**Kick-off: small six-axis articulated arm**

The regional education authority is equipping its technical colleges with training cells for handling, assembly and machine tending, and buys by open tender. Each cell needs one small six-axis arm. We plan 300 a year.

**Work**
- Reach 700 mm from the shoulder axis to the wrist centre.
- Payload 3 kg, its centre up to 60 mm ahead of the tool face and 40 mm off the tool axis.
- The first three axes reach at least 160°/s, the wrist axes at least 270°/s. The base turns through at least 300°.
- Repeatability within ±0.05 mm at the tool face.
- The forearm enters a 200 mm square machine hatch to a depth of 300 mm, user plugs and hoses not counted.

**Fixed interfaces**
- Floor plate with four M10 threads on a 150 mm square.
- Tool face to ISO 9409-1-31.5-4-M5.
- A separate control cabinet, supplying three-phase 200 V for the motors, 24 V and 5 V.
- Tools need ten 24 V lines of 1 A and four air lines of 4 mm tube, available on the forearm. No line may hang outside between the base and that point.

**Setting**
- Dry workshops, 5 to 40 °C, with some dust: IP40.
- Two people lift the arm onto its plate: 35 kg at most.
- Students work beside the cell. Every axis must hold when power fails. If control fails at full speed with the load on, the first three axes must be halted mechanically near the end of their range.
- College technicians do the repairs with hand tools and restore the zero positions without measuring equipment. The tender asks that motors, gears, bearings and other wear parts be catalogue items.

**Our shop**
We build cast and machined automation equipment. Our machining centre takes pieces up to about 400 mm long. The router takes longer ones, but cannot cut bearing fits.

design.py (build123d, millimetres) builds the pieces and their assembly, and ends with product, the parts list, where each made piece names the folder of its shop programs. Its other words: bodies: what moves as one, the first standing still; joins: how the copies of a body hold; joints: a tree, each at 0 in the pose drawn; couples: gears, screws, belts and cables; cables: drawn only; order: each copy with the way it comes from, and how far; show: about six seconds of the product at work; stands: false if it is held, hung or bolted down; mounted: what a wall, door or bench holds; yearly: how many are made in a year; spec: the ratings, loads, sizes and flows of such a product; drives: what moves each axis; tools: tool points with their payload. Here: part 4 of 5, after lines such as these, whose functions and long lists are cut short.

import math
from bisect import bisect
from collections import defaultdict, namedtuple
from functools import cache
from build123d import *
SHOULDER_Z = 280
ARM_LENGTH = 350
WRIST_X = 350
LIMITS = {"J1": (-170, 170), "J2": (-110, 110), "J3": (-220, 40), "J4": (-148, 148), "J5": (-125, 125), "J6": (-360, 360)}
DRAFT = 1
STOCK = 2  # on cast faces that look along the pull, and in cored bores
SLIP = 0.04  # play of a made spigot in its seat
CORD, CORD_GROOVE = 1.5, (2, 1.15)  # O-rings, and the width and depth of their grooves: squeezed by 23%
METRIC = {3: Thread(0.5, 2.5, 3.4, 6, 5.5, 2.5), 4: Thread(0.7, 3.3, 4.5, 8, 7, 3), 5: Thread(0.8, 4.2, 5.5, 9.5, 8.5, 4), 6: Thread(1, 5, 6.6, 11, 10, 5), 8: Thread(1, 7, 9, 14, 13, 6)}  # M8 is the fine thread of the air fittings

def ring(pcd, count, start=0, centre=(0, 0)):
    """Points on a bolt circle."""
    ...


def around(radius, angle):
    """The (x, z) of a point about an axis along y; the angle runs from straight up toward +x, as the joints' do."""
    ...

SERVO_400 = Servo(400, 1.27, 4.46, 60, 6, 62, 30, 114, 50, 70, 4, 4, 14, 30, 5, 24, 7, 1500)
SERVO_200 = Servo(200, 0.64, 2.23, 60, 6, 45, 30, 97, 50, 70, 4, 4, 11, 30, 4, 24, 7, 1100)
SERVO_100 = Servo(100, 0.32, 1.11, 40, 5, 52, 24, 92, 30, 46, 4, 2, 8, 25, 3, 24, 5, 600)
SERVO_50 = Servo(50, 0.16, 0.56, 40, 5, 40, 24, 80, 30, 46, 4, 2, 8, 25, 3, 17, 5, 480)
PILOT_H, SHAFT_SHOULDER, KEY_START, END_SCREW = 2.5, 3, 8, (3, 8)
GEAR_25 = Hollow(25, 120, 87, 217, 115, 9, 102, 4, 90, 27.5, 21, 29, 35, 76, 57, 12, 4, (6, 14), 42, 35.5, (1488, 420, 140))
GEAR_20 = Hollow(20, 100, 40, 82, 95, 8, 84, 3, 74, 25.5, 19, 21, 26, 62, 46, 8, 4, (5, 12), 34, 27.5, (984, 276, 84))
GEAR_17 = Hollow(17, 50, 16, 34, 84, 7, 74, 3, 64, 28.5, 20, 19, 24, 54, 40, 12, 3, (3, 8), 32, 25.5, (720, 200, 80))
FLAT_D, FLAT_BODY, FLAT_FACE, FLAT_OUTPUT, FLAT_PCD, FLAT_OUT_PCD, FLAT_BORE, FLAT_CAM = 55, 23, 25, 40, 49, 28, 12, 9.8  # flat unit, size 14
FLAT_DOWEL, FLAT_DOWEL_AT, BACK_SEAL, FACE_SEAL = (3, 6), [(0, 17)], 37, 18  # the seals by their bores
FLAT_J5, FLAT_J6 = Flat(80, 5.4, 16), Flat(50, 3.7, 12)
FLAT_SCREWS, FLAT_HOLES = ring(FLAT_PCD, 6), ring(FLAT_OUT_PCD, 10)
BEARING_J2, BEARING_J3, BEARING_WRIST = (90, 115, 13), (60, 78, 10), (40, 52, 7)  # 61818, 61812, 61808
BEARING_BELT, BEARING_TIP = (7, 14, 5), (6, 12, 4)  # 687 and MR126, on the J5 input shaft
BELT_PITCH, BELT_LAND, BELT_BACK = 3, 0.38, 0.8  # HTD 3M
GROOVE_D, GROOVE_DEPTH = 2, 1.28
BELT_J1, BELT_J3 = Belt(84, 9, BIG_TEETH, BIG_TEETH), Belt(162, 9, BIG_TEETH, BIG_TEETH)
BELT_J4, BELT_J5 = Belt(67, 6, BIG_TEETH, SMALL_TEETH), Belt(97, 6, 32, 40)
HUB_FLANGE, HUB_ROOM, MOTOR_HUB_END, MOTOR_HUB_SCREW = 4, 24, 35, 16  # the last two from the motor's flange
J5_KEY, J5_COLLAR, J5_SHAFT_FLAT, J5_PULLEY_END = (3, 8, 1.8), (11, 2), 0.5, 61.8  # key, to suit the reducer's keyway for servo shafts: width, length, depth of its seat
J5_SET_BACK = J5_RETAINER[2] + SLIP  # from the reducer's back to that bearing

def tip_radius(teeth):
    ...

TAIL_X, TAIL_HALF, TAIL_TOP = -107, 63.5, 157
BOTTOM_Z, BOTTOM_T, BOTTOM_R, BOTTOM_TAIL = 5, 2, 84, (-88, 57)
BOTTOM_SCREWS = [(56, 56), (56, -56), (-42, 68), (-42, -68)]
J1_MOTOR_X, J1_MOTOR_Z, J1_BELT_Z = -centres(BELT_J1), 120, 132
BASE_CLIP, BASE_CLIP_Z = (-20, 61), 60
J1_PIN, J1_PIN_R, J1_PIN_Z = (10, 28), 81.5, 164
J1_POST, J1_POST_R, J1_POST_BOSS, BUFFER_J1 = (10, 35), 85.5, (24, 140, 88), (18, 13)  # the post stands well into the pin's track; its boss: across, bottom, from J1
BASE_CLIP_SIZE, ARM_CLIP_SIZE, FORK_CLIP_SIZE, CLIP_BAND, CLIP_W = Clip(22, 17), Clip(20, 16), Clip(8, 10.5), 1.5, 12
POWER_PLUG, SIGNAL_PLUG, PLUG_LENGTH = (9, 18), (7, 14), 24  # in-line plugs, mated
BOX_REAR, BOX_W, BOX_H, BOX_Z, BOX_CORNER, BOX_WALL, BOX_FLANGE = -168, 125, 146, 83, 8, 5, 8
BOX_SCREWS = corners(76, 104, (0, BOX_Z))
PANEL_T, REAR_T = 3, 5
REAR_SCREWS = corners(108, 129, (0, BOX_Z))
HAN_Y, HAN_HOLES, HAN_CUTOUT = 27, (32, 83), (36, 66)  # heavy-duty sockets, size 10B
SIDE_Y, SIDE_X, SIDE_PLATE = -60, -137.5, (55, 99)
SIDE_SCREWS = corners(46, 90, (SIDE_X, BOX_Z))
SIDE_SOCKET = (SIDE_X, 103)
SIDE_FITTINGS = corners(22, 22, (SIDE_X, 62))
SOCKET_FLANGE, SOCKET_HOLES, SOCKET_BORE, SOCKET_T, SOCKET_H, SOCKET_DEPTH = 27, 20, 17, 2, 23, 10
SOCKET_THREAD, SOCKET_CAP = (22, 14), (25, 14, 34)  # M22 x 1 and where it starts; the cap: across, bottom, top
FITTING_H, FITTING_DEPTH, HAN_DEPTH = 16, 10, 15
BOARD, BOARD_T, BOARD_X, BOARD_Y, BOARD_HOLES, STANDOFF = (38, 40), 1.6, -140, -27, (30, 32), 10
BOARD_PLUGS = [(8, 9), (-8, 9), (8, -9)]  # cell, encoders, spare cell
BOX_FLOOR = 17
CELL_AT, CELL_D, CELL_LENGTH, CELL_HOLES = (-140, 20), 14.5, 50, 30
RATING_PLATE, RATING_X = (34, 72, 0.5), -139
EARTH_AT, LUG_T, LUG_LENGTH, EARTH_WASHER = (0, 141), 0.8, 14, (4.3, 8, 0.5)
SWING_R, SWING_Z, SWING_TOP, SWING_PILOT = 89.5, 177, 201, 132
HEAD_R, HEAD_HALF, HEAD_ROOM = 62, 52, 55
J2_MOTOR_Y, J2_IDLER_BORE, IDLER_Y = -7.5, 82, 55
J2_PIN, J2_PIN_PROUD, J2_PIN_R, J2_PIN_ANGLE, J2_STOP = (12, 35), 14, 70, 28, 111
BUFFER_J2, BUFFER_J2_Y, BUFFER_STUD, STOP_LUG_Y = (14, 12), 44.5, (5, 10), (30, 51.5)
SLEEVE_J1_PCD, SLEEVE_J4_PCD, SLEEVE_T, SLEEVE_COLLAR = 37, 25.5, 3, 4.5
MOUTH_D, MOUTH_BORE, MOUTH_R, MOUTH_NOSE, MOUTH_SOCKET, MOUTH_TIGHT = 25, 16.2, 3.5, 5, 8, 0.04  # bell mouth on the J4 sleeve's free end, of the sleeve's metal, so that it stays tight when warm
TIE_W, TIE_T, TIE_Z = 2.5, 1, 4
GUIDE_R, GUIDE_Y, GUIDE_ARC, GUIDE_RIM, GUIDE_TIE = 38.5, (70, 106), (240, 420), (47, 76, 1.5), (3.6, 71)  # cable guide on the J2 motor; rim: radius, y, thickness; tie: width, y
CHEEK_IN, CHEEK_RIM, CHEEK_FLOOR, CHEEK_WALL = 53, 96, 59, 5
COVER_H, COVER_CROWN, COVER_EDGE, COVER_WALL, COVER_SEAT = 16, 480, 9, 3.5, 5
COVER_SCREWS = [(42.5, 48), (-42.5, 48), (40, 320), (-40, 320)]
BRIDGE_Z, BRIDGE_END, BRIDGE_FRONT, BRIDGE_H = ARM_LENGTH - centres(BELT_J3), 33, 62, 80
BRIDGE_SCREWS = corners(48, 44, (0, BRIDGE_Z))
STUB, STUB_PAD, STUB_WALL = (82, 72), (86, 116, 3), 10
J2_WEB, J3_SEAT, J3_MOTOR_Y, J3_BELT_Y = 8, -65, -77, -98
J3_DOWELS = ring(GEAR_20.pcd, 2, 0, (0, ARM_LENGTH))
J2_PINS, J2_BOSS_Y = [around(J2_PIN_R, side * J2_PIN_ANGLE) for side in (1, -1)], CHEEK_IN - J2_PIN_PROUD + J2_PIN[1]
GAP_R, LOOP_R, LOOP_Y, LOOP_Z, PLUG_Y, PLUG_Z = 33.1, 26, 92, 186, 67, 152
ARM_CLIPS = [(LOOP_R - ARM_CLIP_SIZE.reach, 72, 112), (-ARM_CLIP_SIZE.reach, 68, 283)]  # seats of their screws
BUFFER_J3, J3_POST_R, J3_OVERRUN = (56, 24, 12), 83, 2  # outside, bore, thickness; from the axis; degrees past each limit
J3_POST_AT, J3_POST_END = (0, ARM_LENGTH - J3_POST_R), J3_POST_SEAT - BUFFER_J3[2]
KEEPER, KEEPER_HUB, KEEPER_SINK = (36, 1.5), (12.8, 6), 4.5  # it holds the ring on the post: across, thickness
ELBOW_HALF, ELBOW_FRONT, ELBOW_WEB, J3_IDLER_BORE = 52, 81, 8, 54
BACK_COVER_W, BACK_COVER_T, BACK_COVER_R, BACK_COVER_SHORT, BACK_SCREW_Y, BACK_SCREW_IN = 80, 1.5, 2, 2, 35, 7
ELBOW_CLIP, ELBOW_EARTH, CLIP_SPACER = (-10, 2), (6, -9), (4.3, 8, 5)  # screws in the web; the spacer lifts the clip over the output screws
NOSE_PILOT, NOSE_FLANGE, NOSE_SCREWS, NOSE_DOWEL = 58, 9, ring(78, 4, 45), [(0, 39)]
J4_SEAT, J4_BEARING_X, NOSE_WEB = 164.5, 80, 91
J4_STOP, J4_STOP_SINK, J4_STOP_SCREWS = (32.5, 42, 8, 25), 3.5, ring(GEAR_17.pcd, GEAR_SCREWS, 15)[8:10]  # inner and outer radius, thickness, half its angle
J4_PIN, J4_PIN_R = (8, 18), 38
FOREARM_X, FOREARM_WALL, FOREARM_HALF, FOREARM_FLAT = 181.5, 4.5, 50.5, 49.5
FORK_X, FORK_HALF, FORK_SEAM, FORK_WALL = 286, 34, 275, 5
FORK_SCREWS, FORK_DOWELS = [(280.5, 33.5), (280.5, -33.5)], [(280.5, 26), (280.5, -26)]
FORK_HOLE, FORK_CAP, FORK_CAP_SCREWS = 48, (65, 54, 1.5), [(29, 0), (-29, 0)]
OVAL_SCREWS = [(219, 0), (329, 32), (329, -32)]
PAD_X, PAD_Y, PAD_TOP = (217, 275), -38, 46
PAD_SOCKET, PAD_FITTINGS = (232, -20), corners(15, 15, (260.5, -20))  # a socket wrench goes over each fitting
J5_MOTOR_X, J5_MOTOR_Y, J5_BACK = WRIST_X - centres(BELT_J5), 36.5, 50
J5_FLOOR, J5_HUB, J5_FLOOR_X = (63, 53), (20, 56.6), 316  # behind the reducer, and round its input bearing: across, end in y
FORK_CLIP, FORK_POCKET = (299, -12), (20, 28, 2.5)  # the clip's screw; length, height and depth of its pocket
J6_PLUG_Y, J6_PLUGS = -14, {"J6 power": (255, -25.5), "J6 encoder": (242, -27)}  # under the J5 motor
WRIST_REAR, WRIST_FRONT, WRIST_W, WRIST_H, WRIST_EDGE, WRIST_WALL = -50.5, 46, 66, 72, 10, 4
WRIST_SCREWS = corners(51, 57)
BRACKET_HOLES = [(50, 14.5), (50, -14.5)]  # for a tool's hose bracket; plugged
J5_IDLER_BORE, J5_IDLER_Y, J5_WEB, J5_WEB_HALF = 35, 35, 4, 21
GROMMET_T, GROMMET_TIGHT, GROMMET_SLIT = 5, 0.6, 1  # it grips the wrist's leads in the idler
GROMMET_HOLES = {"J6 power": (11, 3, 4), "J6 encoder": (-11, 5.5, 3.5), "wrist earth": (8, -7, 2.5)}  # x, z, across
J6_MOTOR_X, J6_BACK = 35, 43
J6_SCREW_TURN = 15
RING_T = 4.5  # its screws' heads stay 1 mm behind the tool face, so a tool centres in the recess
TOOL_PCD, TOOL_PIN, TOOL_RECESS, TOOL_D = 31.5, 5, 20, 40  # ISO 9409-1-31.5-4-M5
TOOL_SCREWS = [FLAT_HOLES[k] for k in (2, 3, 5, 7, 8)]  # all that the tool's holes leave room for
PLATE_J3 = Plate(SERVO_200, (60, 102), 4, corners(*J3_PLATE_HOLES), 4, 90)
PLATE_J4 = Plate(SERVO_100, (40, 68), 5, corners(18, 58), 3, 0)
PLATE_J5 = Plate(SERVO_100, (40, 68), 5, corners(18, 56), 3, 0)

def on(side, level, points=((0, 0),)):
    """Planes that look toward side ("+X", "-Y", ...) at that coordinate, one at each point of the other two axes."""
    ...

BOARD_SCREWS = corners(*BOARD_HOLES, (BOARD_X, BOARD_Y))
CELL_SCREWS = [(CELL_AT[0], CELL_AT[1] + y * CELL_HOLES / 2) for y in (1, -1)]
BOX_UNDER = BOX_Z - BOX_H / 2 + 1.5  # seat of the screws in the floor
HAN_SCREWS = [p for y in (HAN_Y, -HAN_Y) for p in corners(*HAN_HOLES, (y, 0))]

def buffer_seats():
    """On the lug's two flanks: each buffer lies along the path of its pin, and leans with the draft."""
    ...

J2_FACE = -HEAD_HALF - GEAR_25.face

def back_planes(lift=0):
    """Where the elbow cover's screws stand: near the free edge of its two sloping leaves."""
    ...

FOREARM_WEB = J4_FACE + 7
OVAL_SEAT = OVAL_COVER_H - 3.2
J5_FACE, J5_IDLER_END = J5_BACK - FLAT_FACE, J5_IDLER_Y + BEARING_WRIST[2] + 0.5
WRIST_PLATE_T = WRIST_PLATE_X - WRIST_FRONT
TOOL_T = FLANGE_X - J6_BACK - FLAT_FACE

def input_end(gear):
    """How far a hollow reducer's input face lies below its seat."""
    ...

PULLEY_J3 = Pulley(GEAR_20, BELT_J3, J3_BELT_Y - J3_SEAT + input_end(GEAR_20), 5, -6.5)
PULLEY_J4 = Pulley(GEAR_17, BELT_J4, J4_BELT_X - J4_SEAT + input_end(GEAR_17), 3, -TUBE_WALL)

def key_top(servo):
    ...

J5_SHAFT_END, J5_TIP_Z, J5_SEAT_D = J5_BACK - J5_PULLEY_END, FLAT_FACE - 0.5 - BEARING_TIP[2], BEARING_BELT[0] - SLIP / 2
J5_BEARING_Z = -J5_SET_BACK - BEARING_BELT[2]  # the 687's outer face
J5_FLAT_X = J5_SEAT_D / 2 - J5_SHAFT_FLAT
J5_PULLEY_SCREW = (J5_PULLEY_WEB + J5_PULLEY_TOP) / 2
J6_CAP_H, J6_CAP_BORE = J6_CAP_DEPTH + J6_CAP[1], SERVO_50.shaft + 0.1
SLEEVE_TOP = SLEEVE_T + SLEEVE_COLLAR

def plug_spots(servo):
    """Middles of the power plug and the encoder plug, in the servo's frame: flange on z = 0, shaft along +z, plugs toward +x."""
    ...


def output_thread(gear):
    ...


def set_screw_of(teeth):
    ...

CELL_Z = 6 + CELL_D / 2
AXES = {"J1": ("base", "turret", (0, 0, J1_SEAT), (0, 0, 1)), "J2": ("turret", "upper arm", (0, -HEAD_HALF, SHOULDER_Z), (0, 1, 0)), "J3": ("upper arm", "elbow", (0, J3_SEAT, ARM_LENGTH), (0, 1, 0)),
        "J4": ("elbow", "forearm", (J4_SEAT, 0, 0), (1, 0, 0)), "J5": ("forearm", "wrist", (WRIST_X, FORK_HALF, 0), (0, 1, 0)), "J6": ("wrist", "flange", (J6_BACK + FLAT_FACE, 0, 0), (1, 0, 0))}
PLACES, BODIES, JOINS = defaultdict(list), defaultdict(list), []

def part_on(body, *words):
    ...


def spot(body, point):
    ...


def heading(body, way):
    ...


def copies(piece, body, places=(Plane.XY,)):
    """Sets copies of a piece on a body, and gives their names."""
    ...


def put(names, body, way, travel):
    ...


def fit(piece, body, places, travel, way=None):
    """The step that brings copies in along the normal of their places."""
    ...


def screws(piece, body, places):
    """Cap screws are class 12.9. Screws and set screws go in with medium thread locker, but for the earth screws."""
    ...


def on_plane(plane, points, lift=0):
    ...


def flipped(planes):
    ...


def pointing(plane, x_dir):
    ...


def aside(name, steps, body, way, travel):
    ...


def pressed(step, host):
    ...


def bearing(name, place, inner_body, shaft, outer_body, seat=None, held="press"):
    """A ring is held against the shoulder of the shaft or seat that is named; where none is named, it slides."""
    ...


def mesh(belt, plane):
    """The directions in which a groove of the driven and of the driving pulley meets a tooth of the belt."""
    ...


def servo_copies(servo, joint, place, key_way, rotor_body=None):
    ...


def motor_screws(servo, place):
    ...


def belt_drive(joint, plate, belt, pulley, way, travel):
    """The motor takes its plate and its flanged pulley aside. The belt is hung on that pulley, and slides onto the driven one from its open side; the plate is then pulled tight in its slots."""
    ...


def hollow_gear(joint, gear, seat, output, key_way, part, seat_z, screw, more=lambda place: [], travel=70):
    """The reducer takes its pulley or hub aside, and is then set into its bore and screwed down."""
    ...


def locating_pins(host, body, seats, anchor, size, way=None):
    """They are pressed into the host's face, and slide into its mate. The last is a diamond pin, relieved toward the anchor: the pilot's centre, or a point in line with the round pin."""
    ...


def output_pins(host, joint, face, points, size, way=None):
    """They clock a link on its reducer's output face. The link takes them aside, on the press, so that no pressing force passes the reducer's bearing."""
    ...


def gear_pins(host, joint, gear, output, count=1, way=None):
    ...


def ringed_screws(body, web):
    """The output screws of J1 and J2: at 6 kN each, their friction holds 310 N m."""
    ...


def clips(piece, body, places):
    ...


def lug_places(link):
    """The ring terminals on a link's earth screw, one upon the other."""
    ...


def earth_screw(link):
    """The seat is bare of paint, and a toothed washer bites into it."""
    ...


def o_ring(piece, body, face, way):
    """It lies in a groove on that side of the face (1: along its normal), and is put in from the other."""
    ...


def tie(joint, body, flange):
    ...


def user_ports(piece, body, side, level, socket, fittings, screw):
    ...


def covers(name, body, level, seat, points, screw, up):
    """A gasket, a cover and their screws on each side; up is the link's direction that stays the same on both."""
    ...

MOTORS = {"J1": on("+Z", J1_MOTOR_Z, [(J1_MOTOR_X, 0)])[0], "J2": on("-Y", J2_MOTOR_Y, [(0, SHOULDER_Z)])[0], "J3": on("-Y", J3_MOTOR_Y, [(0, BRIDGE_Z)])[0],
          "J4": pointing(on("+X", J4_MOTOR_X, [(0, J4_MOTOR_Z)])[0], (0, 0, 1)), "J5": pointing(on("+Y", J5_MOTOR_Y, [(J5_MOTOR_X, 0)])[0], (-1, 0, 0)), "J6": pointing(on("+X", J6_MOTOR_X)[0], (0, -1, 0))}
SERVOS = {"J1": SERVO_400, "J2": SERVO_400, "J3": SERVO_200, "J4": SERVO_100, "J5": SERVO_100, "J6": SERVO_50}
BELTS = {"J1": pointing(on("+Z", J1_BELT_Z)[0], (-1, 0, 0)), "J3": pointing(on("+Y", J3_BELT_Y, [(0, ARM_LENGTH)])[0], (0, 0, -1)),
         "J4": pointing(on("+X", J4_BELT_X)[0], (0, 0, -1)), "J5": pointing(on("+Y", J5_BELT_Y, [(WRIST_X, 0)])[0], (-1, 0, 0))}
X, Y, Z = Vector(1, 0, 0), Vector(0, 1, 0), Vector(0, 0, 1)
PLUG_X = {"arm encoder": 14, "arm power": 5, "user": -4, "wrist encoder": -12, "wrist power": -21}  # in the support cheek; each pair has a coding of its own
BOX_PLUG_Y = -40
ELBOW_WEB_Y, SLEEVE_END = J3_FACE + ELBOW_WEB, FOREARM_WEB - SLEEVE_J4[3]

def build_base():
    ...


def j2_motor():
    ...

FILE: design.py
def support_cheek():
    arm = "upper arm"
    cheek, post = copies("Support cheek", arm), on("-Y", J3_POST_END, [J3_POST_AT])[0]
    return [{"put": cheek}, pressed(fit("J2 stop pin", arm, on("+Y", CHEEK_IN - J2_PIN_PROUD, J2_PINS), 30, -Y), cheek[0]),
            pressed(fit("J3 buffer", arm, [post.offset(-BUFFER_J3[2])], 20), cheek[0]), fit("J3 keeper", arm, [post], 15), screws("Screw M4x10", arm, [post.offset(KEEPER[1] - KEEPER_SINK)]),
            put(bearing("Bearing 61818", on("+Y", IDLER_Y, [(0, SHOULDER_Z)])[0], "turret", None, arm, cheek[0], "glue"), arm, -Y, 20),
            put(bearing("Bearing 61812", on("+Y", IDLER_Y)[0], "elbow", None, arm, cheek[0], "glue"), arm, -Y, 20)]


def elbow_clip():
    """It anchors the harness between J3 and J4, and keeps all twist from the J4 motor's plugs. It goes in by the rear window, its screw through the idler."""
    seat = on("+Y", ELBOW_WEB_Y, [ELBOW_CLIP])[0]
    foot = pointing(seat.offset(CLIP_SPACER[2]), -Z)
    return [fit("Clip spacer", "elbow", [seat], 10), fit("Arm clip", "elbow", [foot], 60, -X), screws("Screw M4x14", "elbow", [foot.offset(CLIP_BAND)])]


def cable_guide():
    guide = fit("J2 cable guide", "turret", on("+Z", SHOULDER_Z), 50, Y)
    names = copies("J2 cable tie", "turret", on("-Y", sum(GUIDE_TIE), [(0, SHOULDER_Z)]))
    JOINS.extend([names[0], held, "tie"] for held in (guide["put"][0], part_on("turret", "brake")))
    return [guide, {"put": names, "in_place": "tied"}]


def build_upper_arm():
    arm, elbow_axis, shoulder, elbow = "upper arm", [(0, ARM_LENGTH)], on("-Y", -HEAD_HALF)[0], on("+Y", J3_SEAT)[0]
    return [
        *[fit("J2 buffer", "turret", [seat], 15) for seat in buffer_seats()],
        *hollow_gear("J2", GEAR_25, on("-Y", -HEAD_HALF, [(0, SHOULDER_Z)])[0], shoulder, X, "J2 hub", -HUB_FLANGE, "Screw M3x8"),
        *aside("J2 motor", j2_motor(), "turret", Y, 130),
        screws("Screw M4x14", "turret", motor_screws(SERVO_400, MOTORS["J2"])),
        *aside("drive cheek", [{"put": copies("Drive cheek", arm)}, *gear_pins("Drive cheek-1", "J2", GEAR_25, shoulder, 2),
                               *locating_pins("Drive cheek-1", arm, on("+Y", J3_SEAT, J3_DOWELS), (0, J3_SEAT, ARM_LENGTH), (4, 10))], arm, -Y, 130),
        *ringed_screws(arm, on("-Y", J2_FACE - J2_WEB)[0]),
        *hollow_gear("J3", GEAR_20, on("+Y", J3_SEAT, elbow_axis)[0], elbow, mesh(BELT_J3, BELTS["J3"])[0], "J3 pulley", PULLEY_J3.seat, "Screw M3x10"),
        *belt_drive("J3", PLATE_J3, BELT_J3, "Pulley 48 teeth bore 11", -Y, 130),
        *aside("elbow housing", [{"put": copies("Elbow housing", "elbow")}, *gear_pins("Elbow housing-1", "J3", GEAR_20, elbow)], "elbow", Y, 30),
        screws("Screw M4x16", "elbow", on("+Y", ELBOW_WEB_Y, ring(GEAR_20.out_pcd, GEAR_20.out_count))),
        *aside("support cheek", support_cheek(), arm, Y, 90),
        screws("Screw M6x20", arm, on("+Y", BRIDGE_END + STUB_WALL, BRIDGE_SCREWS)),
        *cable_guide(),
        *earth_screw(arm),
        *clips("Arm clip", arm, [pointing(on("+Y", y, [(x, z)])[0], -X) for x, y, z in ARM_CLIPS]),
        *[fit(piece, arm, on("+Z", PLUG_Z, [(x, PLUG_Y) for name, x in PLUG_X.items() if name.endswith("power") == (piece == "Power plug")]), 50, Y) for piece in ("Power plug", "Signal plug")]]


def drive_tube(end):
    steps = [{"put": copies("J4 drive tube", "J4 input", [end])}, put(bearing("Bearing 61808", on("+X", J4_BEARING_X)[0], "J4 input", "J4 drive tube-1", "elbow"), "elbow", X, 60)]
    return aside("J4 drive tube", steps, "elbow", -X, 20)


def j5_reducer(back, feed):
    """The input shaft, with its key and its small bearing, goes in through the output's bore."""
    key = Plane(feed.offset(FLAT_CAM / 2).origin + feed.x_dir * (SERVO_50.shaft / 2 - J5_KEY[2]), x_dir=feed.z_dir, z_dir=feed.x_dir)
    unit = [*copies("J5 reducer housing", "forearm", [back]), *copies("J5 reducer output", "wrist", on("-Y", J5_BACK)), *copies("J5 reducer input", "J5 input", [feed])]
    shaft = [{"put": copies("J5 input shaft", "J5 input", [feed])}, fit("Key", "J5 input", [key], 10), put(bearing("Bearing MR126", feed.offset(J5_TIP_Z), "J5 input", "J5 input shaft-1", "wrist"), "forearm", -Y, 10)]
    return [{"put": unit}, *aside("J5 input shaft", shaft, "forearm", -Y, 45), o_ring("Reducer seal", "forearm", back, 1)]


def build_forearm():
    arm, seat, back = "forearm", on("+X", J4_SEAT)[0], on("-Y", J5_BACK, [(WRIST_X, 0)])[0]
    feed = pointing(back, mesh(BELT_J5, BELTS["J5"])[0])
    wheel = flipped([feed.offset(J5_BEARING_Z)])[0]
    radial = Plane(wheel.offset(J5_PULLEY_SCREW).origin + wheel.x_dir * (J5_FLAT_X + 4), x_dir=wheel.z_dir, z_dir=wheel.x_dir)
    return [
        *aside("nose", [{"put": copies("Nose", "elbow")}, *locating_pins("Nose-1", "elbow", on("-X", ELBOW_FRONT, NOSE_DOWEL), (ELBOW_FRONT, 0, 0), (4, 10))], "elbow", X, 20),
        fit("Screw M5x16", "elbow", on("-X", ELBOW_FRONT - NOSE_FLANGE, NOSE_SCREWS), 160),
        *hollow_gear("J4", GEAR_17, seat, seat, mesh(BELT_J4, BELTS["J4"])[0], "J4 drive tube", PULLEY_J4.seat, "Screw M3x10", drive_tube, 150),
        fit("J4 stop", "elbow", [pointing(seat.offset(GEAR_17.thick), -Z)], 20),
        screws("Screw M3x20", "elbow", on_plane(seat, J4_STOP_SCREWS, GEAR_17.thick + J4_STOP[2] - J4_STOP_SINK)),
        *belt_drive("J4", PLATE_J4, BELT_J4, "Pulley 24 teeth bore 8", -X, 130),
        *aside("forearm casting", [{"put": copies("Forearm", arm)}, *gear_pins("Forearm-1", "J4", GEAR_17, seat),
                                   pressed(fit("J4 stop pin", arm, on("-X", FOREARM_WEB + STOCK, [(0, J4_PIN_R)]), 30), "Forearm-1")], arm, X, 20),
        screws("Screw M3x12", arm, on("+X", FOREARM_WEB, ring(GEAR_17.out_pcd, GEAR_17.out_count))),
        fit("J4 sleeve", arm, on("+X", FOREARM_WEB), 360),
        screws("Screw M3x8", arm, on("+X", FOREARM_WEB + SLEEVE_T, ring(SLEEVE_J4_PCD, 2, 105))),
        pressed(fit("J4 mouth", arm, on("+X", SLEEVE_END), 120, -X), "J4 sleeve-1"),
        *earth_screw("elbow"),
        *elbow_clip(),
        tie("J4", arm, on("+X", FOREARM_WEB)[0]),
        fit("Fork cap", arm, on("+X", FORK_X), 110),
        screws("Button screw M3x6", arm, on("+X", FORK_X + FORK_CAP[2], FORK_CAP_SCREWS)),
        put(bearing("Bearing 687", feed.offset(J5_BEARING_Z), "J5 input", "J5 input shaft-1", arm, "Forearm-1"), arm, -Y, 30),
        fit("J5 retainer", arm, [back.offset(-J5_SET_BACK)], 30),
        *aside("J5 reducer", j5_reducer(back, feed), arm, -Y, 120),
        screws("Countersunk screw M3x10", arm, on("+Y", J5_FLOOR[1], [(WRIST_X + x, z) for x, z in FLAT_SCREWS])),
        fit("J5 pulley", "J5 input", [wheel], 20),
        fit("Set screw M3x4", "J5 input", [radial], 20),
        *belt_drive("J5", PLATE_J5, BELT_J5, "Pulley 40 teeth bore 8", Y, 120),
        *user_ports("User socket", arm, "+Z", PAD_TOP, PAD_SOCKET, PAD_FITTINGS, "Screw M3x6"),
        fit("Socket cap", arm, on("+Z", PAD_TOP, [PAD_SOCKET]), 15),
        *[fit(piece, arm, [pointing(on("-Y", J6_PLUG_Y, [at])[0], Z)], 50) for piece, at in zip(("J6 power plug", "J6 signal plug"), J6_PLUGS.values())],
        *earth_screw(arm)]


def build_wrist():
    plate, back = on("+X", WRIST_FRONT)[0], on("+X", J6_BACK)[0]
    clocked = pointing(back, (0, *ring(2, 1, J6_SCREW_TURN)[0]))
    face, half, j5_back = back.offset(FLAT_FACE), (WRIST_W - 0.5) / 2, on("-Y", J5_BACK)[0]
    return [
        o_ring("Output seal", "wrist", j5_back.offset(FLAT_FACE), -1),
        *aside("wrist body", [{"put": copies("Wrist body", "wrist")}, *output_pins("Wrist body-1", "J5", j5_back.offset(FLAT_FACE), FLAT_DOWEL_AT, FLAT_DOWEL)], "wrist", -Y, 100),
        screws("Countersunk screw M3x10", "wrist", on("-Y", J5_FACE - J5_WEB, FLAT_HOLES[::2])),
        *aside("J6 drive", [
            {"put": copies("Wrist plate", "wrist", [plate])},
            *earth_screw("wrist"),
            o_ring("Motor seal", "wrist", MOTORS["J6"], 1),
            put(servo_copies(SERVO_50, "J6", MOTORS["J6"], Z, "J6 input"), "wrist", -X, 30),
            screws("Screw M4x12", "wrist", motor_screws(SERVO_50, MOTORS["J6"])),
            *aside("J6 reducer", [{"put": [*copies("J6 reducer housing", "wrist", [clocked]), *copies("J6 reducer output", "flange", [back]), *copies("J6 wave generator", "J6 input", [pointing(back, Z)])]},
                                  o_ring("Reducer seal", "wrist", back, 1)], "wrist", X, 30),
            fit("J6 shaft cap", "J6 input", [back.offset(FLAT_CAM)], 20),
            screws("Screw M3x8", "J6 input", [back.offset(FLAT_CAM + J6_CAP_H)]),
            o_ring("Output seal", "flange", face, -1),
            *aside("tool flange", [{"put": copies("Tool flange", "flange", [face])}, *output_pins("Tool flange-1", "J6", face, FLAT_DOWEL_AT, FLAT_DOWEL)], "flange", X, 15),
            screws("Screw M3x8", "flange", on_plane(face, TOOL_SCREWS, TOOL_T - 3.5)),
            fit("Flange seal", "wrist", [back.offset(FLAT_BODY + 1)], 15),
            fit("Flange ring", "wrist", [clocked.offset(FLAT_BODY)], 15),
            screws("Screw M3x35", "wrist", on_plane(clocked, FLAT_SCREWS, FLAT_BODY + RING_T)),
            *[fit("Set screw M3x4", "wrist", on(side + "Y", int(side + "1") * (half - 0.8), BRACKET_HOLES), 10) for side in "+-"]], "wrist", X, 110),
        screws("Screw M3x12", "wrist", on_plane(plate, WRIST_SCREWS, WRIST_PLATE_T - 2)),
        put(bearing("Bearing 61808", on("-Y", -J5_IDLER_Y)[0], "wrist", "Wrist body-1", "forearm"), "forearm", -Y, 25),
        pressed(fit("Wrist grommet", "wrist", on("-Y", GROMMET_T - J5_IDLER_END), 15), "Wrist body-1"),
        *locating_pins("Forearm-1", "forearm", on("-Y", -FORK_HALF, FORK_DOWELS), (FORK_DOWELS[0][0], -FORK_HALF, 0), (4, 10)),
        fit("Fork plate", "forearm", on("-Y", -FORK_HALF), 25),
        screws("Screw M4x16", "forearm", on("-Y", 6.5 - FOREARM_HALF, FORK_SCREWS)),
        *clips("Fork clip", "forearm", [pointing(on("-Y", FORK_POCKET[2] - FOREARM_HALF, [FORK_CLIP])[0], Z)])]


def build_box():
    rear, board = on("-X", BOX_REAR, [(0, BOX_Z)])[0], on("+Z", BOX_FLOOR + STANDOFF, [(BOARD_X, BOARD_Y)])[0]
    cell = on("+Y", CELL_AT[1] - CELL_LENGTH / 2, [(CELL_AT[0], BOX_FLOOR + CELL_Z)])
    lean = math.tan(math.radians(DRAFT))
    roof = Plane((RATING_X, 0, BOX_Z + BOX_H / 2 - lean * (TAIL_X + STOCK - RATING_X)), x_dir=(1, 0, lean), z_dir=(-lean, 0, 1))
    JOINS.extend([["Cell-1", "Cell holder-1", "clamp"], ["Rating plate-1", "Connector box-1", "glue"]])
    return [
        fit("Connector box", "base", [Plane.XY], 20, -X),
        screws("Screw M5x16", "base", on("-X", TAIL_X - BOX_FLANGE, BOX_SCREWS)),
        fit("Rating plate", "base", [roof], 10),
        *aside("battery board", [{"put": copies("Battery board", "base", [board])}, fit("Standoff", "base", on("+Z", BOX_FLOOR, BOARD_SCREWS), 10, -Z),
                                 screws("Screw M3x6", "base", on("+Z", BOX_FLOOR + STANDOFF + BOARD_T, BOARD_SCREWS))], "base", -X, 70),
        *aside("cell", [{"put": copies("Cell holder", "base", on("+Z", BOX_FLOOR, [CELL_AT]))}, fit("Cell", "base", cell, 20, Z)], "base", -X, 60),
        screws("Button screw M3x10", "base", on("-Z", BOX_UNDER, BOARD_SCREWS + CELL_SCREWS)),
        *aside("side plate", [{"put": copies("Side plate", "base", on("-Y", SIDE_Y, [(SIDE_X, BOX_Z)]))}, *user_ports("User inlet", "base", "-Y", SIDE_Y - PANEL_T, SIDE_SOCKET, SIDE_FITTINGS, "Screw M3x5"),
                              fit("Fitting nut", "base", on("+Y", SIDE_Y, SIDE_FITTINGS), 15)], "base", -Y, 20),
        screws("Button screw M3x8", "base", on("-Y", SIDE_Y - PANEL_T, SIDE_SCREWS)),
        fit("Signal plug", "base", on("+Y", BOX_PLUG_Y, [SIDE_SOCKET]), 50, -X),
        *aside("rear plate", [{"put": copies("Rear plate", "base", [rear])}, *[fit(piece, "base", on_plane(rear, [(y, 0)], REAR_T), 25) for piece, y in (("Heavy duty inlet", HAN_Y), ("Heavy duty socket", -HAN_Y))],
                              screws("Screw M4x8", "base", on_plane(rear, HAN_SCREWS, REAR_T + 4)), *earth_screw("base")], "base", -X, 30),
        screws("Button screw M4x12", "base", on("-X", BOX_REAR - REAR_T, REAR_SCREWS))]


def build_covers():
    leaves = back_planes(BACK_COVER_T)
    return [
        fit("Bottom plate", "base", on("+Z", BOTTOM_Z - BOTTOM_T), 15, -Z),
        screws("Button screw M4x8", "base", on("-Z", BOTTOM_Z - BOTTOM_T, BOTTOM_SCREWS)),
        fit("Elbow cover", "elbow", [Plane.XY], 50, -X),
        screws("Button screw M3x6", "elbow", leaves[:2]),
        screws("Button screw M3x6", "elbow", leaves[2:]),
        *covers("Arm", "upper arm", CHEEK_RIM, COVER_SEAT, COVER_SCREWS, "Screw M4x12", "z"),
        *covers("Forearm", "forearm", FOREARM_HALF, OVAL_SEAT, OVAL_SCREWS, "Screw M3x16", "x")]


ORDER = [*build_base(), *build_upper_arm(), *build_forearm(), *build_wrist(), *build_box(), *build_covers()]


# ================================================================ leads and air tubes
POWER, SIGNAL, EARTH, AIR = "black rubber", "grey rubber", "#9ab820 rubber", "blue plastic"
TUBES = [f"air {k + 1}" for k in range(4)]
# Diameters. The arm leads carry J3 and J4, and the wrist leads J5 and J6, as far as the plugs in the support cheek. From there each motor has leads of its own.
LEADS = {**{f"{name} power": (d, POWER) for name, d in (("J1", 5.5), ("J2", 5.5), ("arm", 6), ("J3", 5), ("J4", 5), ("wrist", 5), ("J5", 4), ("J6", 4))},
         **{f"{name} encoder": (d, SIGNAL) for name, d in (("J1", 4.5), ("J2", 4.5), ("arm", 5), ("J3", 4.5), ("J4", 4.5), ("wrist", 5), ("J5", 3.5), ("J6", 3.5))},
         **{f"{link} earth": (2.5, EARTH) for link in ("base", "arm", "elbow", "forearm", "wrist")},
         "user": (5, "green rubber"), **{name: (4, AIR) for name in TUBES}}


def centred(members, a, b):
    return {name: (u - a, v - b) for name, (u, v) in members.items()}


# Where each member lies across the harness: 22 round in the J1 sleeve's 24, two rows past J2, 20 in the arm, one row at the plugs, and a ring of 14.9 in the J4 sleeve's 16.5
CORE = {"wrist power": (4.3, 1.7), "user": (0, 4.65), "wrist encoder": (-4.3, 1.7), **dict(zip(TUBES, [(3.8, -2.7), (0, 0), (0, -4.65), (-3.8, -2.7)])),
        "arm power": (4.9, 7.3), "arm encoder": (-4.6, 6.8), "arm earth": (3, -5.9)}
IN_ARM, IN_BASE = centred(CORE, 0, 2.3), centred(CORE | {"J2 power": (-8.3, -1.3), "J2 encoder": (-8.7, 3.9)}, -1.2, 2.3)
RIBBON = {"wrist power": (10.8, 0), "arm power": (5.2, 0), "user": (-0.4, 0), "arm encoder": (-5.5, 0), "wrist encoder": (-10.6, 0), "arm earth": (5.45, -4.3),
          **{name: (a, b) for name, a, b in zip(TUBES, (8.7, 2.2, -2.9, -8), (-4.3, -4.3, -4.3, -4))}}
TUBE_ROW = dict(zip(TUBES, [(4.2, -29), (0, -29), (0, -33.2), (-4.2, -29)]))
ROW = {name: (0, x) for name, x in PLUG_X.items()} | TUBE_ROW | {"arm earth": (0, 24)}
ROW_OUT = {f"{joint} {kind}": (a, PLUG_X[f"{lead} {kind}"]) for joint, lead, a in (("J4", "arm", -3), ("J5", "wrist", -2.2), ("J6", "wrist", 2.2)) for kind in ("power", "encoder")} | TUBE_ROW | {"user": ROW["user"]}
IN_SLEEVE = {"user": (0, 0), **{name: around(5.45, angle) for name, angle in zip((*TUBES, "forearm earth", "J5 encoder", "J5 power", "J6 encoder", "J6 power"), (-67, -24, 19, 62, 97, 129, 169, 209, 250))}}
IN_ELBOW = centred(IN_SLEEVE | {"J4 encoder": around(9, 80), "J4 power": around(9, 112), "elbow earth": around(8.2, 143)}, *around(2.1, 100))


def via(body, *points):
    """Stations of a lead, each a point and a direction in the link's frame."""
    return [(body, Vector(at), Vector(way).normalized()) for at, way in points]


def quarter(body, start, way, to, radius):
    """A quarter turn from start."""
    turns = [(math.cos(t), math.sin(t)) for t in (0, math.pi / 4, math.pi / 2)]
    return via(body, *[(Vector(start) + (way * s + to * (1 - c)) * radius, way * c + to * s) for c, s in turns])


def bundle(stretches, across, last):
    """Lays the members along the harness's middle line, without twist, unless a stretch names the way in which its first coordinate lies, or a turn in degrees at each station."""
    lines = defaultdict(list)
    for stations, layout, *turn in stretches:
        for body, at, way in stations:
            across, last = across - (last + way) * (across.dot(way) / (1 + last.dot(way))), way
            if turn:
                across = turn[0] if isinstance(turn[0], Vector) else across.rotate(Axis((0, 0, 0), way), turn[0])
            for name, (a, b) in layout.items():
                lines[name].append((body, at + across * a + way.cross(across) * b, way))
    return lines


def away(stations):
    """The same stations, run the other way."""
    return [(body, at, -way) for body, at, way in stations[::-1]]


def plug(joint, which, face, shift=(0, 0, 0)):
    """The last station of a lead: on that face of the motor's power (0) or encoder (1) plug."""
    servo, place = SERVOS[joint], MOTORS[joint]
    half = abs(face.dot(place.x_dir)) * servo.plug / 2 + abs(face.dot(place.y_dir)) * servo.plug + abs(face.dot(place.z_dir)) * (5, 4)[which]
    return via(AXES[joint][0], (place.from_local_coords(plug_spots(servo)[which]) + face * half + Vector(shift), -face))


def on_guide(angle):
    (x, z), (u, w) = around(GUIDE_R + 3.2, angle), around(1, angle + 90)
    return via("turret", ((x, LOOP_Y, SHOULDER_Z + z), (u, 0, w)))


def through_clip(size, seat, x, z, way):
    return via("upper arm", *[((x, seat + size.bore / 2 + CLIP_BAND, z + way * end * CLIP_W / 2), Z * way) for end in (-1, 1)])


def terminal(link, k=0, aside=0):
    """The last station of an earth wire: the barrel of a ring terminal."""
    lug = lug_places(link)[k]
    return via(link, (lug.from_local_coords((LUG_LENGTH, aside, 2)), -lug.x_dir))


LOW_Y, LOW_Z = BASE_CLIP[1] - BASE_CLIP_SIZE.reach, BASE_CLIP_Z - BASE_CLIP_SIZE.bore / 2 - CLIP_BAND
(_, FIRST_Y, FIRST_Z), (_, SECOND_Y, SECOND_Z) = ARM_CLIPS
# From the base's clip a slack loop runs round the front of the drum and rises into the J1 sleeve. It lies without twist with J1 at 0.
# J1 twists it from that clip to the tie on the sleeve; there the leads are loose, greased cores in braid, as at J3 and J4
J1_LOOP = via("base", ((15, LOW_Y, 42), (1, 0, -0.4)), ((48, 27, 28), (0.7, -1, -0.4)), ((54, -14, 24), (-0.3, -1, 0.2)), ((28, -42, 46), (-0.9, -0.2, 1)), ((4, -26, 77), (-0.4, 1, 0.7)))
# The moving stretch lies greased in a braided sleeve, between the tie on the guide and the first clip.
LOWER = bundle([
    (via("base", ((-102, 32, 63), (1, 0.2, -0.15)), ((-68, LOW_Y, 54), (1, 0.1, -0.25)), ((-30, LOW_Y, LOW_Z), X)), IN_BASE),
    (via("base", ((-14, LOW_Y, LOW_Z), X)) + J1_LOOP + via("base", ((0, 0, 120), Z)), IN_BASE),
    (via("turret", ((0, 0, SWING_TOP + SLEEVE_TOP), Z)), IN_BASE),
    (via("turret", ((0, 38, SHOULDER_Z - GAP_R), Y), ((0, 61, SHOULDER_Z - GAP_R), Y), ((-12, 83.5, SHOULDER_Z - 34), (-1, 0.7, 0))), RIBBON),
    (on_guide(GUIDE_ARC[0] + 2) + on_guide(270), RIBBON, -Y),
    (via("upper arm", ((-28, LOOP_Y, 48), (0.2, 0, 1)), ((-LOOP_R, LOOP_Y, 90), Z)) + quarter("upper arm", (-LOOP_R, LOOP_Y, LOOP_Z), Z, X, LOOP_R) + quarter("upper arm", (0, LOOP_Y, LOOP_Z + LOOP_R), X, -Z, LOOP_R)[1:], RIBBON, -Y),
    (through_clip(ARM_CLIP_SIZE, FIRST_Y, LOOP_R, FIRST_Z, -1) + via("upper arm", ((1, 76, FIRST_Z - 32), (-1, -0.3, 0)), ((-24, 69, FIRST_Z - 6), Z)), IN_ARM),
    (via("upper arm", ((0, PLUG_Y, PLUG_Z), Z)), ROW, -Y)], -Z, X)
# From the J4 tie back to the second clip. The members lie straight with J4 at 0 and J3 at -90, the middles of their ranges. J4 twists the 300 mm from the tie round a loop
# to the elbow's clip, and J3 the 190 mm behind that clip: 490 and 685 degrees a metre at their limits. There the leads are loose, greased cores in braid, made for 720 degrees a metre.
ELBOW_Y, ELBOW_Z, ELBOW_BEND = ELBOW_WEB_Y + CLIP_SPACER[2] + CLIP_BAND + ARM_CLIP_SIZE.bore / 2, ELBOW_CLIP[1] + ARM_CLIP_SIZE.reach, 22
J3_LAY = sum(LIMITS["J3"]) / 2 / 4  # degrees at each of four stations

UPPER = {name: away(stations) for name, stations in bundle([
    (via("forearm", ((FOREARM_WEB + TIE_Z, 0, 0), -X), ((SLEEVE_END - MOUTH_NOSE, 0, 0), -X)), IN_SLEEVE),
    (via("elbow", ((-25, 14, -8), -X), ((-47, -3, 6), (0, -1, 0.8))), IN_SLEEVE),
    (via("elbow", ((ELBOW_CLIP[0] - CLIP_W / 2, ELBOW_Y, ELBOW_Z), X), ((ELBOW_CLIP[0] + CLIP_W / 2, ELBOW_Y, ELBOW_Z), X)), IN_ELBOW),
    (via("elbow", ((ELBOW_CLIP[0] + CLIP_W / 2 + ELBOW_BEND, ELBOW_Y + ELBOW_BEND, ELBOW_Z + 2), Y)), IN_ELBOW, J3_LAY),
    (via("upper arm", ((2, 66, ARM_LENGTH + 9), (-0.15, 1, -0.1)), ((0, 93, ARM_LENGTH - 19), -Z)), IN_ELBOW, J3_LAY),
    (through_clip(ARM_CLIP_SIZE, SECOND_Y, 0, SECOND_Z, -1)[:1], IN_ELBOW, J3_LAY),
    (through_clip(ARM_CLIP_SIZE, SECOND_Y, 0, SECOND_Z, -1)[1:], IN_ELBOW)], -Y, -X).items()}
FROM_PLUGS = bundle([(via("upper arm", ((0, PLUG_Y, PLUG_Z + PLUG_LENGTH), Z)), ROW_OUT)], -Y, Z)
HAN_X, SIDE_END, PAD_END = BOX_REAR - REAR_T + HAN_DEPTH, SIDE_Y - PANEL_T + FITTING_DEPTH, PAD_TOP - FITTING_DEPTH


def from_socket(y, k):
    return via("base", ((HAN_X, y + (5 if k % 2 else -5), BOX_Z - 14 + 12 * (k // 2)), X))


def from_side(x, z):
    return via("base", ((x, SIDE_END, z), Y), ((x, -8, z), Y))


def to_j6_plug(name):
    """Out of the J4 sleeve a J6 lead dips under the J5 motor, and turns toward the near cover."""
    x, z = J6_PLUGS[name]
    return quarter("forearm", (x - 13, x - 235, z), X, -Y, 13)[::2] + via("forearm", ((x, J6_PLUG_Y, z), -Y))


def from_j6_plug(name, *points):
    x, z = J6_PLUGS[name]
    return via("forearm", ((x, J6_PLUG_Y - PLUG_LENGTH, z), -Y), *points)


def to_wrist(name, dy, dz, coil):
    """From the clip on the fork plate a lead winds inward like a clock spring, which takes up J5's 250 degrees, and passes the grommet. coil: x from J5, y, z and heading."""
    y, z, (hole_x, hole_z, _) = FORK_POCKET[2] - FOREARM_HALF - FORK_CLIP_SIZE.bore / 2 - CLIP_BAND + dy, FORK_CLIP[1] - FORK_CLIP_SIZE.reach + dz, GROMMET_HOLES[name]
    turns = [((WRIST_X + a, level, b), (u, 0, w)) for a, level, b, angle in coil for u, w in [around(1, angle)]]
    return (via("forearm", *[((FORK_CLIP[0] + end * CLIP_W / 2, y, z), X) for end in (-1, 1)], *turns)
            + via("wrist", *[((hole_x, level, hole_z), Y) for level in (-J5_IDLER_END, GROMMET_T - J5_IDLER_END)]))


def to_fitting(x, y):
    """An air tube runs over the J5 motor and rises into its fitting; those of the front pair come in aslant."""
    way = Vector(1, 0 if x < PAD_FITTINGS[0][0] else -0.35, 0).normalized()
    return quarter("forearm", Vector(x, y, PAD_END - 12.5) - way * 12.5, way, Z, 12.5)


J1_PLUG_X = J1_MOTOR_X + plug_spots(SERVO_400)[0].X
POWER_COIL = [(0, -55, -21, 90), (23, -55, 2, 0), (0, -55, 25, -90), (-26, -55, 0, 180), (0.5, -57.5, -9.5, 42)]
ENCODER_COIL = [(x, -59.8, z, angle) for x, z, angle in ((0, -25, 90), (26, 0, 0), (0, 26, -90), (-27, 0, 180), (1, -20.5, 90), (18, -5, 0), (5.5, 9, -85))]
EARTH_COIL = [(0, -54, -24.5, 90), (26.5, -54, 2, 0), (0, -54, 28.5, -90), (-29.5, -54, 0, 180), (-6, -54.5, -14.5, 80)]
HEADS = {**{f"{name} {kind}": from_socket(y, k) for k, name in enumerate(("J1", "J2", "arm", "wrist")) for kind, y in (("power", HAN_Y), ("encoder", -HAN_Y))},
         "user": via("base", ((SIDE_X, BOX_PLUG_Y + PLUG_LENGTH, SIDE_SOCKET[1]), Y)), **{name: from_side(*SIDE_FITTINGS[place]) for name, place in zip(TUBES, (2, 1, 0, 3))},
         "arm earth": away(terminal("base", 1)) + via("base", ((-150, 5, 112), (1, 0.3, -0.4))),
         **{f"{link} earth": away(terminal("upper arm", 1, aside)) for link, aside in (("elbow", 1.25), ("forearm", -1.25))}}
TAILS = {
    "J1 power": via("base", ((-126, -12, 74), (0.6, -1, 0)), ((-96, -38, 70), X)) + quarter("base", (J1_PLUG_X - 17, -38, 63), X, Y, 17) + plug("J1", 0, -Y),
    "J1 encoder": via("base", ((-96, -38, 60), (1, 0, -0.3))) + quarter("base", (J1_PLUG_X - 17, -38, 17), X, Y, 17) + plug("J1", 1, -Y),
    "J2 power": via("turret", ((32, 10, 250), (0.5, 0.3, 1))) + plug("J2", 0, -Y, (0, 0, -3)),
    "J2 encoder": via("turret", ((30, -1, 246), (0.7, 0.1, 1)), ((36, 14, 283), (0, 1, 0.9)), ((33, 44, 290), Y), ((33, 58, 290), Y)) + plug("J2", 1, -Y, (0, 0, 4)),
    "J3 power": via("upper arm", ((PLUG_X["arm power"], PLUG_Y - 4, PLUG_Z + PLUG_LENGTH), Z), ((12, 47, BRIDGE_Z + 13), (0.45, -1, 0)), ((33.7, -2, BRIDGE_Z + 10), -Y)) + plug("J3", 0, Y, (0, 0, 3)),
    "J3 encoder": via("upper arm", ((PLUG_X["arm encoder"], PLUG_Y - 3, PLUG_Z + PLUG_LENGTH), Z), ((20, 50, BRIDGE_Z + 11.5), (0.45, -1, 0))) + plug("J3", 1, Y, (-3, 0, 0)),
    "J4 power": via("elbow", ((-33, -15.5, -6), (0, 0.65, -1))) + plug("J4", 0, -X), "J4 encoder": via("elbow", ((-42, -24, -2), (-0.5, 0, -1))) + plug("J4", 1, -Y),
    "J5 power": plug("J5", 0, -X), "J5 encoder": plug("J5", 1, Y, (0, 0, 2)), **{name: to_j6_plug(name) for name in J6_PLUGS},
    "arm earth": terminal("upper arm"), "elbow earth": via("elbow", ((-26, -30, 2), (0, -0.4, -1))) + terminal("elbow"), "forearm earth": via("forearm", ((222, -28, 10), (0.3, -1, 0.4))) + terminal("forearm"),
    "user": via("forearm", ((217, -12, 8), (1, -0.7, 0.8)), ((*PAD_SOCKET, PAD_END), Z)),
    **{name: to_fitting(*PAD_FITTINGS[place]) for name, place in zip(TUBES, (0, 1, 3, 2))}}
RUNS = [*[(name, HEADS[name] + LOWER[name]) for name in PLUG_X],  # to the plugs in the support cheek
        *[(name, (HEADS.get(name, []) + LOWER[name]) * (name not in PLUG_X) + FROM_PLUGS[name] + UPPER.get(name, []) + tail) for name, tail in TAILS.items()],
        ("J6 power", from_j6_plug("J6 power", ((271, -53.5, -21.5), (1, 0, 0.15))) + to_wrist("J6 power", 0, 1.9, POWER_COIL) + via("wrist", (plug("J6", 0, -Y, (3, 0, 3))[0][1], (-0.9, 0.42, 0)))),
        ("J6 encoder", from_j6_plug("J6 encoder", ((258, -54, -27.5), X)) + to_wrist("J6 encoder", 0, -1.9, ENCODER_COIL) + via("wrist", ((-25, -23.5, 3), (-1, 0, -0.2))) + plug("J6", 1, X, (0, -0.5, 2.5))),
        ("wrist earth", away(terminal("forearm", 1)) + via("forearm", ((283, -56, 6), -Z), ((283, -56, -12), -Z)) + to_wrist("wrist earth", -2.6, -0.2, EARTH_COIL) + via("wrist", ((16, -23.5, -18), (0.7, 0.5, -0.7))) + terminal("wrist")),
        ("base earth", via("base", ((HAN_X, HAN_Y + 5, BOX_Z + 24), X), ((HAN_X + 12, HAN_Y + 7, BOX_Z + 38), Z), ((HAN_X + 2, HAN_Y + 4, BOX_Z + 55), (-1, -0.6, 0.5))) + terminal("base")),
        ("user", via("base", *[((SIDE_X, y, SIDE_SOCKET[1]), Y) for y in (SIDE_END, BOX_PLUG_Y)]))]


def cable(d, finish, stations):
    return {"d": d, "finish": finish, "through": [[body, spot(body, at), heading(body, way)] for body, at, way in stations]}


BOARD_TOP = BOX_FLOOR + STANDOFF + BOARD_T
CELL_PLUG, BACKUP_PLUG = [(BOARD_X + x, BOARD_Y + y, BOARD_TOP) for x, y in BOARD_PLUGS[:2]]
CABLES = [
    *[cable(*LEADS[name], stations) for name, stations in RUNS],
    cable(2, "red rubber", via("base", ((CELL_AT[0] + 8, CELL_AT[1] - 14, BOX_FLOOR + CELL_Z + 2), Z), ((CELL_PLUG[0], -7, 46), -Y), (CELL_PLUG, -Z))),
    cable(2, "red rubber", via("base", (BACKUP_PLUG, Z), ((BACKUP_PLUG[0] + 2, -22, 48), Z), ((HAN_X, -HAN_Y, BOX_Z - 24), -X)))]

# ================================================================ pieces
ORANGE, BLACK = "#f08222 paint", "#1c1b1f paint"
CAST, BAR, SHEET = "aluminium A356", "aluminium 6061-T6", "aluminium 5052-H32"
MADE = {
    "Base": (CAST, BLACK), "Bottom plate": ("steel DC01", "zinc steel"), "Connector box": (CAST, BLACK), "Rear plate": (SHEET, BLACK), "Side plate": (SHEET, BLACK), "Battery board": ("FR4", "green plastic"),
    "Swing plate": (BAR, ORANGE), "Turret": (CAST, ORANGE), "Drive cheek": (CAST, ORANGE), "Support cheek": (CAST, ORANGE), "Arm cover": (CAST, ORANGE), "Arm gasket": ("foam", "#c8691c rubber"),
    "Elbow housing": (CAST, ORANGE), "Elbow cover": (SHEET, ORANGE), "Nose": (CAST, ORANGE), "Forearm": (CAST, ORANGE), "Fork plate": (BAR, ORANGE), "Fork cap": (SHEET, ORANGE),
    "Forearm cover": ("ABS", ORANGE), "Forearm gasket": ("foam", "#c8691c rubber"), "Wrist body": (CAST, ORANGE), "Wrist plate": (BAR, ORANGE), "Flange ring": ("steel C45", "blackened steel"), "Tool flange": ("steel C45", "blackened steel"),
    **{f"{joint} motor plate": ("mild steel S235", "zinc steel") for joint in BELTS}, "J1 pulley": (BAR, "aluminium"), "J3 pulley": (BAR, "aluminium"), "J4 drive tube": (BAR, "aluminium"), "J2 hub": ("steel C45", "blackened steel"),
    "J2 motor hub": ("steel C45", "blackened steel"), "J2 slider": ("acetal (POM)", "white plastic"), "J1 sleeve": ("PA12", "white plastic"), "J4 sleeve": (BAR, "aluminium"), "J2 cable guide": ("PA12", "white plastic"),
    "Output ring": ("mild steel S235", "blackened steel"), "J5 input shaft": ("steel C45", "steel"), "J5 pulley": (BAR, "aluminium"), "J6 shaft cap": ("steel C45", "blackened steel"),
    "J3 keeper": ("steel C45", "blackened steel"), "J4 mouth": (BAR, "aluminium"), "J5 retainer": ("stainless steel 304", "steel"), "J4 stop": ("mild steel S235", "blackened steel"),
    "Wrist grommet": ("rubber NBR", "black rubber"), "Rating plate": (SHEET, "aluminium")}


def bought(name, material, finish, grams, threads=()):
    return {"bought": name, "material": material, "finish": finish, "grams": round(grams, 1), **({"threads": list(threads)} if threads else {})}


def threads(d, points, z0, z1, male=False):
    return [{"male": male, "d": d, "pitch": METRIC[d].pitch, "from": [round(x, 3), round(y, 3), z0], "to": [round(x, 3), round(y, 3), z1]} for x, y in points]


def servo_pieces(servo):
    name = f"AC servo motor {servo.watts} W, 200 V, {servo.torque} N m, peak {servo.peak} N m, 6000 rpm, with 24 V spring brake and 17-bit absolute encoder" + ", shaft seal and end thread" * (servo == SERVO_50)
    shares = {"stator": ("steel", "black paint", 0.52), "rotor": ("steel", "bright steel", 0.19), "brake": ("steel", "grey steel", 0.24), "encoder": ("plastic", "red plastic", 0.05)}
    end = threads(END_SCREW[0], [(0, 0)], servo.shaft_length, servo.shaft_length - END_SCREW[1]) if servo == SERVO_50 else ()
    return {f"Servo {servo.watts} W {part}": bought(name, material, finish, share * servo.grams, end if part == "rotor" else ()) for part, (material, finish, share) in shares.items()}


def gear_pieces(gear):
    name = f"strain wave reducer, hollow unit {gear.size}{', high torque' * (gear.size == 25)}, with crossed roller bearing, seals and dowel holes, {gear.ratio} to 1, {gear.rated} N m, bore {gear.bore}"
    return {f"Reducer {gear.size} housing": bought(name, "alloy steel", "grey steel", gear.grams[0]),
            f"Reducer {gear.size} output": bought(name, "bearing steel", "bright steel", gear.grams[1], threads(gear.out_screw, ring(gear.out_pcd, gear.out_count), gear.face, gear.face - output_thread(gear))),
            f"Reducer {gear.size} input": bought(name, "alloy steel", "bright steel", gear.grams[2], threads(3, ring(gear.end_pcd, 6), -input_end(gear), -gear.depth - 0.2))}


def flat_pieces(joint, gear, third, holes):
    name = f"strain wave reducer, flat unit 14 with crossed roller bearing, sealed output and keyed bore 8, {gear.ratio} to 1, {gear.rated} N m"
    return {f"{joint} reducer housing": bought(name, "alloy steel", "blackened steel", 205, holes),
            f"{joint} reducer output": bought(name, "bearing steel", "blackened steel", 100, threads(3, FLAT_HOLES, FLAT_FACE, FLAT_FACE - 7)), f"{joint} {third}": bought(name, "bearing steel", "bright steel", 45)}


def socket_thread(male):
    return [{"male": male, "d": SOCKET_THREAD[0], "pitch": 1, "from": [0, 0, SOCKET_THREAD[1]], "to": [0, 0, SOCKET_H]}]


def pulley_piece(belt, servo, grams):
    d = set_screw_of(belt.driver)[0]
    thread = {"male": False, "d": d, "pitch": METRIC[d].pitch, "from": [key_top(servo) + 0.2, 0, 0], "to": [tip_radius(belt.driver) - GROOVE_DEPTH, 0, 0]}
    return {f"Pulley {belt.driver} teeth bore {servo.shaft}": bought(f"timing pulley HTD 3M, {belt.driver} teeth, {belt.width} mm belt, no hub, bore {servo.shaft}, keyway", "aluminium", "aluminium", grams, [thread])}


SCREW_KINDS = {"Screw": "ISO4762", "Button screw": "ISO7380", "Countersunk screw": "ISO10642", "Set screw": "ISO4026", "Washer": "ISO7089", "Dowel": "ISO2338"}
PIECES = {name: {"folder": name.lower().replace(" ", "_"), "material": material, "finish": finish} for name, (material, finish) in MADE.items()}
PIECES |= {name: {"bought": f"{SCREW_KINDS[kind]} {size}" + " 12.9" * (kind == "Screw"), "finish": "steel" if kind in ("Washer", "Dowel") else "blackened steel"} for name in PLACES for kind, _, size in [name.rpartition(" ")] if kind in SCREW_KINDS}
for size in (SERVO_400, SERVO_200, SERVO_100, SERVO_50):
    PIECES |= servo_pieces(size)
for size in (GEAR_25, GEAR_20, GEAR_17):
    PIECES |= gear_pieces(size)
PIECES |= flat_pieces("J5", FLAT_J5, "reducer input", threads(3, FLAT_SCREWS, 0, 8)) | flat_pieces("J6", FLAT_J6, "wave generator", ())
PIECES |= pulley_piece(BELT_J1, SERVO_400, 45) | pulley_piece(BELT_J3, SERVO_200, 47) | pulley_piece(BELT_J4, SERVO_100, 8) | pulley_piece(BELT_J5, SERVO_100, 25)
for number, size, grams in (("61818", BEARING_J2, 280), ("61812", BEARING_J3, 105), ("61808", BEARING_WRIST, 33), ("687", BEARING_BELT, 3), ("MR126", BEARING_TIP, 1.7)):
    PIECES |= {f"Bearing {number} {which} ring": bought("sealed ball bearing {}-2RS C3, {} x {} x {}".format(number, *size), "bearing steel", "ground steel", grams / 2) for which in ("inner", "outer")}
for joint, belt in (("J1", BELT_J1), ("J3", BELT_J3), ("J4", BELT_J4), ("J5", BELT_J5)):
    length = belt.teeth * BELT_PITCH
    PIECES[f"{joint} belt"] = bought(f"timing belt HTD 3M, {belt.width} wide, endless, {length} long, {belt.teeth} teeth", "rubber", "black rubber", length * belt.width / 460) | {"flexible": True}
PIECES |= {
    **{name: bought("hardened dowel pin {} m6 x {}, steel, ISO {}".format(*size, standard), "hardened steel, 60 HRC", finish, size[0] ** 2 * size[1] / 162) for name, size, standard, finish in
       (("J1 stop pin", J1_PIN, 8734, ORANGE), ("J1 stop post", J1_POST, 8734, "ground steel"), ("J2 stop pin", J2_PIN, 8735, ORANGE), ("J4 stop pin", J4_PIN, 8734, "ground steel"))},
    **{name: bought("diamond locating pin {} x {}, straight, hardened steel, shank m6, head ground {} under size".format(*size, SLIP), "hardened steel, 60 HRC", "ground steel", size[0] ** 2 * size[1] / 190)
       for size in (GEAR_25.dowel, GEAR_20.dowel, (4, 10), GEAR_17.dowel, FLAT_DOWEL) for name in ["Diamond pin {}x{}".format(*size)]},
    "J1 buffer": bought("polyurethane bush 18 x 10 x 13, 90 Shore A", "polyurethane rubber", "black rubber", 2.7),
    "J2 buffer": bought("stop buffer 14 x 12, polyurethane 90 Shore A on a steel plate, stud M5 x 10", "polyurethane on steel", "#e08a28 plastic", 5, threads(BUFFER_STUD[0], [(0, 0)], 0, -BUFFER_STUD[1], male=True)),
    "J3 buffer": bought("polyurethane bush {} x {} x {}, 90 Shore A".format(*BUFFER_J3), "polyurethane rubber", "#b5561c rubber", 29),
    "Key": bought("parallel key DIN6885 A 3 x 3 x 8, steel C45", "steel C45", "steel", 0.5),
    "User inlet": bought("circular flange connector, shell 20, 12 pins, male, 60 V, 3 A", "brass", "nickel", 32),
    "User socket": bought("circular flange connector, shell 20, 12 pins, female, 60 V, 3 A", "brass", "nickel", 32, socket_thread(True)),
    "Socket cap": bought("screw cap M22 x 1 for a circular socket", "brass", "nickel", 18, socket_thread(False)),
    "Power plug": bought("in-line connector pair, 12 ways at 3 mm, keyed and latched, 250 V, 5 A", "nylon", "black plastic", 5),
    "Signal plug": bought("in-line connector pair, 12 ways at 2 mm, keyed and latched, 50 V, 2 A", "nylon", "white plastic", 3),
    "J6 power plug": bought("in-line connector pair, 6 ways at 3 mm, keyed and latched, 250 V, 5 A", "nylon", "black plastic", 3),
    "J6 signal plug": bought("in-line connector pair, 8 ways at 2 mm, keyed and latched, 50 V, 2 A", "nylon", "white plastic", 2.3),
    "Clip spacer": bought("spacer sleeve {} x {} x {}, steel".format(*CLIP_SPACER), "steel", "zinc steel", 1.4),
    "Air fitting": bought("push-in bulkhead union for 4 mm tube, M8 x 1, 10 bar", "brass", "nickel", 8, threads(8, [(0, 0)], 0, -FITTING_DEPTH, male=True)),
    **{name: bought(f"heavy-duty connector, bulkhead housing 10B with two levers, coding pins and a {gender} 42-pole insert, 250 V, 10 A", "aluminium", "dark grey paint", 170)
       for name, gender in (("Heavy duty inlet", "male"), ("Heavy duty socket", "female"))},
    **{name: bought(f"P-clip {size.bore} mm, band 12 wide, rubber-lined steel, M4", "steel", "zinc steel", grams) for name, size, grams in (("Harness clip", BASE_CLIP_SIZE, 9), ("Arm clip", ARM_CLIP_SIZE, 8), ("Fork clip", FORK_CLIP_SIZE, 5))},
    "Standoff": bought("brass board pillar M3 x 10, hexagonal, tapped right through", "brass", "brass", 1.6, threads(3, [(0, 0)], 0, STANDOFF)),
    "Cell holder": bought("battery holder 1 x AA with spring clip, lead and plug, two M3 inserts", "plastic", "black plastic", 8, threads(3, [(0, CELL_HOLES / 2), (0, -CELL_HOLES / 2)], 0, 5.3)),
    "Cell": bought("lithium primary cell ER14505, 3.6 V, 2.4 Ah", "steel", "#6a3fa0 plastic", 18),
    "Fitting nut": {"bought": "ISO4035 M8x1", "finish": "nickel"},
    **{f"{joint} cable tie": bought(f"cable tie {w} x {length}, nylon, {newtons} N", "nylon", "white plastic", w * length / 1000) | {"flexible": True}
       for joint, w, length, newtons in (("J1", TIE_W, 160, 80), ("J2", GUIDE_TIE[0], 300, 180), ("J4", TIE_W, 100, 80))},
    "Earth washer": bought("toothed lock washer M4, DIN 6798 A, 4.3 x 8 x 0.5", "spring steel", "zinc steel", 0.1),
    "Earth lug": bought("ring terminal M4, 1.5 to 4 mm2", "copper", "tin", 1),
    **{name: {"bought": f"ORING {bore}x{CORD}", "finish": "black rubber"} for name, bore in (("Flange seal", TOOL_D), ("Reducer seal", BACK_SEAL), ("Output seal", FACE_SEAL), ("Motor seal", SERVO_50.pilot))}}


# ================================================================ joints and drives
def hinge(name, link, moves, point, way):
    return {"name": name, "type": "hinge", "on": link, "moves": moves, "at": spot(link, point), "axis": heading(link, way)}
